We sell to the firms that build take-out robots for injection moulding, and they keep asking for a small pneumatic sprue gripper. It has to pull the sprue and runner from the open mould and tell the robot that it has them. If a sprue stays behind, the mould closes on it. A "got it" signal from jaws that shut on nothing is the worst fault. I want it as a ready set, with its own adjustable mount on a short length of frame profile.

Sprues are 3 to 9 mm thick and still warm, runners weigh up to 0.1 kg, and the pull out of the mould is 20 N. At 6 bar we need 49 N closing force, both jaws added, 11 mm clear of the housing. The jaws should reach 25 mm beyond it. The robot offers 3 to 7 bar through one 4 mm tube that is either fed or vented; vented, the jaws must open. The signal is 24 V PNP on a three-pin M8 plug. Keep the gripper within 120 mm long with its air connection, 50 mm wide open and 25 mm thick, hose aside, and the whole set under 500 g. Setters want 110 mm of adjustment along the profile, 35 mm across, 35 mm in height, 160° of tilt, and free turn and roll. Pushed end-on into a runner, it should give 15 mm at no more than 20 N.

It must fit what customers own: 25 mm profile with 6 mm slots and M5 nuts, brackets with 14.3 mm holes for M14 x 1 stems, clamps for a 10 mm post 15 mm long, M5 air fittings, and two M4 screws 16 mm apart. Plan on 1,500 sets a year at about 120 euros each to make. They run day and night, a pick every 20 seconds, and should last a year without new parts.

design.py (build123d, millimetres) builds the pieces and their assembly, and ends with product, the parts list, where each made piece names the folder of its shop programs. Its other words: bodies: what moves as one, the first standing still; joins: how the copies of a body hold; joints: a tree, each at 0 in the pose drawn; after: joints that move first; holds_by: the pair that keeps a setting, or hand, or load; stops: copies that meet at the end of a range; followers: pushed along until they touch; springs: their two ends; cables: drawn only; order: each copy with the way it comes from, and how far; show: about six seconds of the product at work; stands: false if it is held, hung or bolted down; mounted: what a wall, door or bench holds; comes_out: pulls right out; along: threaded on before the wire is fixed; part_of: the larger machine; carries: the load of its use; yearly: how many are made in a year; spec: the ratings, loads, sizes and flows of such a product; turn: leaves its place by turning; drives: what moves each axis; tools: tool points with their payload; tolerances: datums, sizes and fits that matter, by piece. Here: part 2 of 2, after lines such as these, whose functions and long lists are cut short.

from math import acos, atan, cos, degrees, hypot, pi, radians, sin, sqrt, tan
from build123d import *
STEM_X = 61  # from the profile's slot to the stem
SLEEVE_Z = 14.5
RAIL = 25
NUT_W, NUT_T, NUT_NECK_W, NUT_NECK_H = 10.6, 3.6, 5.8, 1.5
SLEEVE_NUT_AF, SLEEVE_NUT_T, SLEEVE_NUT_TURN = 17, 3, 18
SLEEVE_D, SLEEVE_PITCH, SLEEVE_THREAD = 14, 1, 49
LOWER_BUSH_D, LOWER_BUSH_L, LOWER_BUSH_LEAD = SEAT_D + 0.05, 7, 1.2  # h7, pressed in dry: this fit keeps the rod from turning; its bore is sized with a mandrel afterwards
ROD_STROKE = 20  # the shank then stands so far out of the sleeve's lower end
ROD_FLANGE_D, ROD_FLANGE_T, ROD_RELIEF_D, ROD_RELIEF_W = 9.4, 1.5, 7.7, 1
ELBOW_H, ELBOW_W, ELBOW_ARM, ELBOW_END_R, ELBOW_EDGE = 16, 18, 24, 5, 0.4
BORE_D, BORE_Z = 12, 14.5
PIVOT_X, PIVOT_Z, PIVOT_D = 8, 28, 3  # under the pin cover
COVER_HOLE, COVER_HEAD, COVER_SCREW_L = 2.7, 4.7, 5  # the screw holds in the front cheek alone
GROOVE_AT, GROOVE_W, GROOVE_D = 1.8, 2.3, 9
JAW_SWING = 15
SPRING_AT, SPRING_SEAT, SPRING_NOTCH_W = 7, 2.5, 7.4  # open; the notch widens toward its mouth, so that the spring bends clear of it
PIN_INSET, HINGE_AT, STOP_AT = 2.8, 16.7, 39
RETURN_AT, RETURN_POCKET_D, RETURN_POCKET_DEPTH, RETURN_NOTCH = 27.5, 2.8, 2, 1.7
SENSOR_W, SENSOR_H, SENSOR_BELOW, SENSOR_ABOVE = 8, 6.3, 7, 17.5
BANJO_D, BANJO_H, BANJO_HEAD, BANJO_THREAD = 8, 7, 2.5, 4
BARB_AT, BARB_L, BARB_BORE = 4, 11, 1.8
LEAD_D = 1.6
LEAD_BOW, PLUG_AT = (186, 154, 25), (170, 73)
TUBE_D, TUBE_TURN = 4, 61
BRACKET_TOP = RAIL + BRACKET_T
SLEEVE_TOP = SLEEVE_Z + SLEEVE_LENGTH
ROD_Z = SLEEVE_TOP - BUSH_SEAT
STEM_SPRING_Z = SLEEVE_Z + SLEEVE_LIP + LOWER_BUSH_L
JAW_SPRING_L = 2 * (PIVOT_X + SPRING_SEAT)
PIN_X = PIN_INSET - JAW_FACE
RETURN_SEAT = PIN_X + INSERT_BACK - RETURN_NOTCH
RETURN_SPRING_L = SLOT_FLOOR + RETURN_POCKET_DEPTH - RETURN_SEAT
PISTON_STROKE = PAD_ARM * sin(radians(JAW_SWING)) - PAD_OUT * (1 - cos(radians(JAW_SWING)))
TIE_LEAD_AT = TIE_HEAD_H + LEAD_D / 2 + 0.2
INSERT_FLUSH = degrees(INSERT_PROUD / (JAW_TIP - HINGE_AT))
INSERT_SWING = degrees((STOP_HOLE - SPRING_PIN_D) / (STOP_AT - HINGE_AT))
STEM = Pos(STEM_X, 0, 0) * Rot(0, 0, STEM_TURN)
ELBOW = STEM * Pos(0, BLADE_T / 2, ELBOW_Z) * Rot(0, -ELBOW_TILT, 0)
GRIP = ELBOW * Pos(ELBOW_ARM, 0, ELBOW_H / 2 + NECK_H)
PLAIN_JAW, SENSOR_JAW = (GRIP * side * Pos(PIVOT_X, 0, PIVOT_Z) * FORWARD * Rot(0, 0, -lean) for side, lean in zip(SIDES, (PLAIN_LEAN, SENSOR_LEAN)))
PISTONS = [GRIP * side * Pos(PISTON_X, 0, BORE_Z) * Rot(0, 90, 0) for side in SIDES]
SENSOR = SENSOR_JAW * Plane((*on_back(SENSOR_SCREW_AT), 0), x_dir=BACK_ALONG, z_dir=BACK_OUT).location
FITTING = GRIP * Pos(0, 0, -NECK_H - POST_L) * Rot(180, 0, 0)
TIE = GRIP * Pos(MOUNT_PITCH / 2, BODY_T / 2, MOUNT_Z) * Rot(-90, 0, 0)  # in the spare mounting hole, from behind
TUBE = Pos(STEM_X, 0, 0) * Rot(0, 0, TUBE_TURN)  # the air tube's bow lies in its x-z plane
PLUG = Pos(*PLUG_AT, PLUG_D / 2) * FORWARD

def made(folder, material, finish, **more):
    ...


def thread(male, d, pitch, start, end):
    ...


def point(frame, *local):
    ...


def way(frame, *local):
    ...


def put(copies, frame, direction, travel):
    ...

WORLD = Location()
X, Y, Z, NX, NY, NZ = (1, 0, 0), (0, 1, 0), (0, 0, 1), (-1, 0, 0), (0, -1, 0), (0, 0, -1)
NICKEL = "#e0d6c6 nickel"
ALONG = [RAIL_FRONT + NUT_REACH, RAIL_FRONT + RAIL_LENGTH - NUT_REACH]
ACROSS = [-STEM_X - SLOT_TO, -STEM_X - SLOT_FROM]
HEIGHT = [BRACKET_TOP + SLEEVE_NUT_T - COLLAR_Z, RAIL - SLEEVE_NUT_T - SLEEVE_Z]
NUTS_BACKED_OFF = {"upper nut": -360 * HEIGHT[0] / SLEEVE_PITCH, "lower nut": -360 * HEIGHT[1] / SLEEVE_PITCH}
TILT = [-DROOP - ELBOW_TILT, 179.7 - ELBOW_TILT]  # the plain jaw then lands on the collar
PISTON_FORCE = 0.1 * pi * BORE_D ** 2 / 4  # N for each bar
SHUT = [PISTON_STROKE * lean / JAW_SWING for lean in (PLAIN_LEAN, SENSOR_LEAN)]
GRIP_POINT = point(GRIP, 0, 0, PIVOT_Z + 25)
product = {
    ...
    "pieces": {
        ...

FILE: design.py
        "Elbow": made("elbow", "aluminium 6061-T6", "#e4e7ee anodised"),
        "Body": made("body", "aluminium 6061-T6", "black anodised"),
        "Pin cover": made("pin_cover", "aluminium 5052-H32", "#12a5c4 anodised"),
        "Piston": made("piston", "acetal (POM)", "black plastic"),
        "Plain jaw": made("plain_jaw", "alloy steel 42CrMo4", NICKEL),
        "Sensor jaw": made("sensor_jaw", "alloy steel 42CrMo4", NICKEL),
        "Sensing insert": made("sensing_insert", "steel C45", NICKEL),
        "Stem spring": made("stem_spring", "spring steel", "blackened steel"),
        "Jaw spring": made("jaw_spring", "spring steel", "blackened steel"),
        "Return spring": made("return_spring", "spring steel", "blackened steel"),
        "Bracket screw": {"bought": "ISO4762 M5x12", "finish": "stainless steel"},  # 4 N m, on a spring washer
        "Clamp screw": {"bought": "ISO4762 M5x12", "finish": "stainless steel"},  # 2 N m, with a locking patch
        "Pivot screw": {"bought": "ISO4762 M6x16", "finish": "stainless steel"},  # 6 N m, on a spring washer, with the elbow held
        "Sensor screw": {"bought": "ISO4762 M3x10", "finish": "stainless steel"},  # 0.4 N m, with a locking patch
        "Gap screw": {"bought": "slotted cheese head screw ISO 1207 M2 x 5", "material": "cold-heading steel C10C", "finish": "blackened steel",
                      "threads": thread(True, 2, 0.4, 0, -5)},  # a locking patch on its thread keeps the setting
        "Port plug": {"bought": "ISO4026 M5x5", "finish": "stainless steel"},
        "Pivot washer": {"bought": "spring washer DIN 127 B6", "material": "stainless steel 304", "finish": "stainless steel"},
        "Pivot pin": {"bought": "hardened dowel pin ISO 8734 3 x 12", "material": "bearing steel 100Cr6", "finish": "steel"},
        "Piston seal": {"bought": "pneumatic piston lip seal (U-cup) 9 x 12 x 2, 10 bar", "material": "rubber NBR", "finish": "black rubber"},
        "Cover screw": {"bought": "countersunk cross-recess screw ISO 7046 M2.5 x 5", "material": "stainless steel 304", "finish": "stainless steel",
                        "threads": thread(True, 2.5, 0.45, -1.5, -COVER_SCREW_L)},  # 0.25 N m, with a locking patch
        "Spring washer": {"bought": "spring washer DIN 127 B5", "material": "stainless steel 304", "finish": "stainless steel"},
        "Spring pin": {"bought": "slotted spring pin ISO 8752 2 x 8", "material": "spring steel", "finish": "blackened steel"},
        "Cross pin": {"bought": "slotted spring pin ISO 8752 1.5 x 8", "material": "spring steel", "finish": "blackened steel"},
        "Slot nut": {"bought": "T-slot nut M5, slot 6, 20 long", "material": "mild steel S235", "finish": "zinc steel", "threads": thread(False, 5, 0.8, NUT_NECK_H, -NUT_T)},
        "Sleeve nut": {"bought": "thin lock nut M14 x 1, 17 across flats", "material": "mild steel S235", "finish": "zinc steel",
                       "threads": thread(False, SLEEVE_D, SLEEVE_PITCH, 0, SLEEVE_NUT_T)},
        "Air fitting": {"bought": "banjo air fitting M5 with barb for 4 mm tube and sealing washers, 10 bar", "material": "brass C360", "finish": "chrome", "grams": 4,
                        "threads": thread(True, 5, 0.8, 0, -BANJO_THREAD)},
        "Sensor": {"bought": "inductive proximity sensor 24 V DC 15 mA, PNP, short-circuit proof, potted, with lamp and 3-wire lead", "material": "PBT-GF30", "finish": "black plastic", "grams": 3},
        "Lead tie": {"bought": "push-mount cable tie 2.5 wide with barbed foot", "material": "PA6", "finish": "black plastic"},
        "Sensor plug": {"bought": "moulded sensor plug M8, 3 pins, screw-locked, IP67, 60 V 3 A", "material": "PA6", "finish": "black plastic"},
    },
    "bodies": {
        "profile": ["Profile-1", "End cap-1", "End cap-2", "Sensor plug-1"],  # the plug lies loose at the end of its lead
        "clamp": ["Slot nut-1", "Slot nut-2", "Clamp plate-1", "Spring washer-1", "Spring washer-2", "Bracket screw-1", "Bracket screw-2"],
        "bracket": ["Bracket-1"],
        "upper nut": ["Sleeve nut-1"],
        "lower nut": ["Sleeve nut-2"],
        "sleeve": ["Sleeve-1", "Guide bush-1", "Lower bush-1", "Collar-1", "Stem spring-1"],
        "rod": ["Rod-1", "Rod head-1", "Cross pin-1"],
        "elbow": ["Elbow-1", "Pivot washer-1", "Pivot screw-1", "Clamp screw-1"],
        "gripper": ["Body-1", "Air fitting-1", "Port plug-1", "Pin cover-1", "Cover screw-1", "Pivot pin-1", "Pivot pin-2", "Jaw spring-1", "Lead tie-1"],
        "plain piston": ["Piston-1", "Piston seal-1"],
        "sensor piston": ["Piston-2", "Piston seal-2"],
        "plain jaw": ["Plain jaw-1"],
        "sensor jaw": ["Sensor jaw-1", "Spring pin-1", "Spring pin-2", "Return spring-1", "Sensor-1", "Sensor screw-1"],
        "insert": ["Sensing insert-1", "Gap screw-1"],
    },
    "joins": [
        ["End cap-1", "Profile-1", "press"], ["End cap-2", "Profile-1", "press"],
        ["Lower bush-1", "Sleeve-1", "press"],
        ["Rod head-1", "Rod-1", "glue"],  # retaining compound
        ["Cross pin-1", "Rod-1", "press"], ["Cross pin-1", "Rod head-1", "press"],
        ["Port plug-1", "Body-1", "glue"],  # thread sealant
        ["Lead tie-1", "Body-1", "press"],
        ["Spring pin-1", "Sensor jaw-1", "press"], ["Spring pin-2", "Sensor jaw-1", "press"],
    ],
    "tolerances": {"Lower bush": {"features": [{"at": [LOWER_BUSH_D / 2, 0, LOWER_BUSH_L / 2], "size": "h7", "ra": 0.8}]}},
    # Hand settings, with the sprung rod among them, then what the air and the sprue move.
    # Stem and roll have no stops: they turn as far as tube and lead allow
    # Either jaw can swing 15 degrees; empty, the two meet after 26 in all.
    "joints": [
        {"name": "along", "type": "slide", "on": "profile", "moves": "clamp", "at": [0, 0, RAIL], "axis": Y, "range": ALONG, "holds_by": ["Slot nut-1", "Profile-1"]},
        {"name": "across", "type": "slide", "on": "clamp", "moves": "bracket", "at": [0, 0, BRACKET_TOP], "axis": X, "range": ACROSS, "holds_by": ["Clamp plate-1", "Bracket-1"]},
        {"name": "stem", "type": "turn-slide", "on": "bracket", "moves": "sleeve", "at": [STEM_X, 0, BRACKET_TOP], "axis": Z, "range": {"slide": HEIGHT, "turn": [-180, 180]},
         "after": NUTS_BACKED_OFF, "holds_by": ["Sleeve nut-1", "Sleeve-1"]},  # both nuts clamp the bracket between them
        {"name": "upper nut", "type": "screw", "on": "sleeve", "moves": "upper nut", "at": [STEM_X, 0, BRACKET_TOP], "axis": Z, "pitch": SLEEVE_PITCH,
         "range": [0, NUTS_BACKED_OFF["upper nut"]]},
        {"name": "lower nut", "type": "screw", "on": "sleeve", "moves": "lower nut", "at": [STEM_X, 0, RAIL], "axis": Z, "pitch": SLEEVE_PITCH,
         "range": [360 * (SLEEVE_Z - RAIL) / SLEEVE_PITCH, 0], "comes_out": True},
        {"name": "cushion", "type": "slide", "on": "sleeve", "moves": "rod", "at": [STEM_X, 0, SLEEVE_TOP], "axis": NZ, "range": [0, ROD_STROKE]},
        {"name": "tilt", "type": "hinge", "on": "rod", "moves": "elbow", "at": point(ELBOW, 0, 0, 0), "axis": way(ELBOW, *NY), "range": TILT, "holds_by": ["Rod head-1", "Elbow-1"]},
        {"name": "roll", "type": "hinge", "on": "elbow", "moves": "gripper", "at": point(ELBOW, ELBOW_ARM, 0, 0), "axis": way(GRIP, *Z), "range": [-180, 180], "holds_by": ["Elbow-1", "Body-1"]},
        {"name": "plain piston", "type": "slide", "on": "gripper", "moves": "plain piston", "at": point(PISTONS[0], 0, 0, GROOVE_AT), "axis": way(PISTONS[0], *Z), "range": [0, PISTON_STROKE]},
        {"name": "sensor piston", "type": "slide", "on": "gripper", "moves": "sensor piston", "at": point(PISTONS[1], 0, 0, GROOVE_AT), "axis": way(PISTONS[1], *Z), "range": [0, PISTON_STROKE]},
        {"name": "plain jaw", "type": "hinge", "on": "gripper", "moves": "plain jaw", "at": point(PLAIN_JAW, 0, 0, 0), "axis": way(PLAIN_JAW, *Z), "range": [0, JAW_SWING]},
        {"name": "sensor jaw", "type": "hinge", "on": "gripper", "moves": "sensor jaw", "at": point(SENSOR_JAW, 0, 0, 0), "axis": way(SENSOR_JAW, *Z), "range": [0, JAW_SWING]},
        {"name": "sense", "type": "hinge", "on": "sensor jaw", "moves": "insert", "at": point(SENSOR_JAW, PIN_X, HINGE_AT, 0), "axis": way(SENSOR_JAW, *NZ), "range": [0, INSERT_SWING]},
    ],
    "stops": [
        {"joint": "along", "at": ALONG[0], "between": ["Slot nut-1", "End cap-1"]},
        {"joint": "along", "at": ALONG[1], "between": ["Slot nut-2", "End cap-2"]},
        *[{"joint": "across", "at": end, "between": ["Bracket-1", "Bracket screw-1"]} for end in ACROSS],
        {"joint": "stem.slide", "at": HEIGHT[0], "between": ["Sleeve nut-1", "Bracket-1"]},
        {"joint": "stem.slide", "at": HEIGHT[1], "between": ["Sleeve nut-2", "Bracket-1"]},
        {"joint": "upper nut", "at": NUTS_BACKED_OFF["upper nut"], "between": ["Sleeve nut-1", "Collar-1"]},
        {"joint": "cushion", "at": 0, "between": ["Rod-1", "Guide bush-1"]},
        {"joint": "cushion", "at": ROD_STROKE, "between": ["Rod-1", "Lower bush-1"]},
        {"joint": "tilt", "at": TILT[0], "between": ["Elbow-1", "Rod head-1"]},
        {"joint": "tilt", "at": TILT[1], "between": ["Plain jaw-1", "Collar-1"]},
        *[{"joint": "plain jaw", "at": end, "between": ["Plain jaw-1", "Body-1"]} for end in (0, JAW_SWING)],
        *[{"joint": "sensor jaw", "at": end, "between": ["Sensor jaw-1", "Body-1"]} for end in (0, JAW_SWING)],
        *[{"joint": "sense", "at": end, "between": ["Sensing insert-1", "Spring pin-2"]} for end in (0, INSERT_SWING)],
    ],
    "followers": [
        {"joint": "plain jaw", "between": ["Plain jaw-1", "Piston-1"], "toward": -1},
        {"joint": "sensor jaw", "between": ["Sensor jaw-1", "Piston-2"], "toward": -1},
    ],
    "springs": [
        {"copy": "Stem spring-1", "from": ["sleeve", point(STEM, 0, 0, STEM_SPRING_Z)], "to": ["rod", point(STEM, 0, 0, ROD_Z - ROD_FLANGE_T)]},
        {"copy": "Jaw spring-1", "from": ["plain jaw", point(GRIP, -JAW_SPRING_L / 2, 0, PIVOT_Z + SPRING_AT)], "to": ["sensor jaw", point(GRIP, JAW_SPRING_L / 2, 0, PIVOT_Z + SPRING_AT)]},
        {"copy": "Return spring-1", "from": ["insert", point(SENSOR_JAW, RETURN_SEAT, RETURN_AT, 0)], "to": ["sensor jaw", point(SENSOR_JAW, RETURN_SEAT + RETURN_SPRING_L, RETURN_AT, 0)]},
    ],
    # Rated at 6 bar, peak at 7 bar, before seal drag. The air only pushes outward; the jaw spring brings the pistons home
    "drives": [{"joint": joint, "by": ["Body-1", piston], "rated": round(6 * PISTON_FORCE), "peak": round(7 * PISTON_FORCE), "speed": 80, "brake": False}
               for joint, piston in (("plain piston", "Piston-1"), ("sensor piston", "Piston-2"))],
    "tools": [{"on": "Body-1", "at": GRIP_POINT, "payload_kg": 0.1}],
    # Air, 3 to 7 bar: the robot's 3/2 valve, 4 mm tube, fitting, post, bore. Venting it opens the jaws; the robot's stop circuit works that valve.
    # 24 V DC, 0.12 A at most, from the robot's fused input card: plug pin 1 (brown) and pin 3 (blue) feed the sensor; pin 4 (black) is its PNP signal.
    # The tie takes the lead's pull, with a slack loop to the jaw. Below it lead and tube hang free, long enough for all settings and the cushion together.
    "cables": [
        {"d": LEAD_D, "finish": "black rubber", "through": [
            ["sensor jaw", point(SENSOR, -SENSOR_BELOW, 0, SENSOR_H / 2), way(SENSOR, *NX)],
            ["gripper", point(GRIP, 18, 10, 22), way(GRIP, -0.4, 0.4, -1)],
            ["gripper", point(TIE, 0, 0, TIE_LEAD_AT), way(TIE, *Y)],
            ["gripper", point(GRIP, 16, 11.5, -14), way(GRIP, 0.4, 0.2, -1)],
            ["profile", LEAD_BOW, way(WORLD, 0.3, 0.2, -1)],
            ["profile", point(PLUG, 0, 0, 0), way(PLUG, *Z)]]},
        {"d": TUBE_D, "finish": "black plastic", "through": [
            ["gripper", point(FITTING, 0, 3 - BARB_L, BARB_AT), way(FITTING, *NY)],
            ["gripper", point(FITTING, 0, -BARB_L - 2, BARB_AT), way(FITTING, *NY)],
            ["profile", point(TUBE, 100, -2, 58), NZ],
            ["profile", point(TUBE, 35, 0, TUBE_D / 2), way(TUBE, *NX)]]}],
    "order": [
        {"group": "sensing jaw", "steps": [
            {"put": ["Sensor jaw-1"]},
            put("Return spring-1", SENSOR_JAW, NX, 15),
            put("Sensing insert-1", SENSOR_JAW, NX, 15),
            put("Spring pin-1, Spring pin-2", SENSOR_JAW, Z, 10),
            put("Gap screw-1", SENSOR_JAW, X, 15),
            put("Sensor-1", SENSOR, Z, 10),
            put("Sensor screw-1", SENSOR, Z, 15)]},
        {"group": "plain piston", "steps": [{"put": ["Piston-1"]}, put("Piston seal-1", PISTONS[0], NZ, 6)]},
        {"group": "sensor piston", "steps": [{"put": ["Piston-2"]}, put("Piston seal-2", PISTONS[1], NZ, 6)]},
        {"group": "gripper", "steps": [
            {"put": ["Body-1"]},
            put("@plain piston", GRIP, NX, 18),
            put("@sensor piston", GRIP, X, 18),
            put("Plain jaw-1", GRIP, NX, 18),
            put("Pivot pin-1", GRIP, NY, 18),
            put("Jaw spring-1", GRIP, X, 25),
            put("@sensing jaw", GRIP, X, 18),
            put("Pivot pin-2", GRIP, NY, 18),
            put("Pin cover-1", GRIP, NY, 8),
            put("Cover screw-1", GRIP, NY, 18),
            put("Port plug-1", GRIP, NY, 8),
            put("Lead tie-1", TIE, Z, 10)]},
        {"group": "stem", "steps": [
            {"put": ["Sleeve-1"]},
            put("Lower bush-1", STEM, Z, 58),
            put("Stem spring-1", STEM, Z, 52),
            put("Rod-1", STEM, Z, 60),
            put("Guide bush-1", STEM, Z, 75),
            put("Collar-1", STEM, Z, 75),
            put("Rod head-1", STEM, Z, 15),
            put("Cross pin-1", STEM, NY, 12),
            put("Sleeve nut-1", STEM, NZ, 20)]},
        {"put": ["Profile-1"]},
        put("Slot nut-1", WORLD, NY, 85),
        put("Slot nut-2", WORLD, Y, 100),
        put("End cap-1", WORLD, NY, 12),
        put("End cap-2", WORLD, Y, 12),
        put("Bracket-1", WORLD, Z, 15),
        put("Clamp plate-1", WORLD, Z, 15),
        put("Spring washer-1, Spring washer-2", WORLD, Z, 15),
        put("Bracket screw-1, Bracket screw-2", WORLD, Z, 20),
        put("@stem", WORLD, Z, 25),
        put("Sleeve nut-2", WORLD, NZ, 11),
        put("Elbow-1", ELBOW, Y, 25),
        put("Pivot washer-1", ELBOW, NY, 12),
        put("Pivot screw-1", ELBOW, NY, 22),
        put("@gripper", GRIP, Z, 22),
        put("Clamp screw-1", ELBOW, NY, 22),
        put("Air fitting-1", GRIP, NZ, 12),
        put("Sensor plug-1", WORLD, Z, 10),  # it comes moulded on the sensor's lead
    ],
    "show": [
        {"move": {"plain piston": SHUT[0] - 0.05, "sensor piston": SHUT[1] - 0.05}, "seconds": 0.5},
        {"move": {"plain piston": 0, "sensor piston": 0}, "seconds": 0.4},
        {"move": {"along": 25, "across": 10, "stem.turn": -45, "stem.slide": -5, "upper nut": 5 * 360 / SLEEVE_PITCH, "tilt": 45, "roll": 60}, "seconds": 1.4},
        {"move": {"cushion": 12}, "seconds": 0.6},
        {"move": {"plain piston": SHUT[0] - 1.1, "sensor piston": SHUT[1] - 1.1, "sense": INSERT_FLUSH}, "seconds": 0.4},
        {"move": {"cushion": 0}, "seconds": 0.6},
        {"move": {"along": 0, "across": 0, "stem.turn": 0, "stem.slide": 0, "upper nut": 0, "tilt": 0, "roll": 0}, "seconds": 1.4},
        {"move": {"plain piston": 0, "sensor piston": 0, "sense": 0}, "seconds": 0.5},
    ],
    "carries": [{"on": ["Plain jaw-1", "Sensor jaw-1"], "newtons": 20, "way": way(GRIP, *pull)} for pull in (Y, Z)],  # pulling a sprue from the mould, along it or across
    "stands": False,
    "mounted": ["Profile-1"],
    "part_of": "take-out robot of an injection-moulding machine",
    "spec": {
        "grams": 430,
        "volts": 24, "watts": 0.4,
        "mates": [["Body-1", "M5"], ["Body-1", "holes 16"], ["Sleeve-1", "M14x1"]],
        "flows": [{"of": "air", "bar": 6, "in": point(FITTING, 0, 0, BARB_AT), "out": point(GRIP, 0, 0, BORE_Z - BORE_D / 2 - 0.5), "bore": 1.5}],
        # Rated closing force: 49 N for both jaws together, 25 mm from the pivots, at 6 bar.
        # After seal drag, the spring and the friction of the greased pistons, pads and pivots, about 56 N is left on a 3 mm sprue.
        "work": [{"drive": f"{side} piston", "by": "fluid", "out": f"{side} jaw", "travel": JAW_SWING, "newtons": 49 / 2 * 25, "rated": round(6 * PISTON_FORCE)} for side in ("plain", "sensor")],
        "loads": [{"in": "Body-1", "bar": 7}, {"joint": "tilt", "newton_metres": 2}],
    },
}
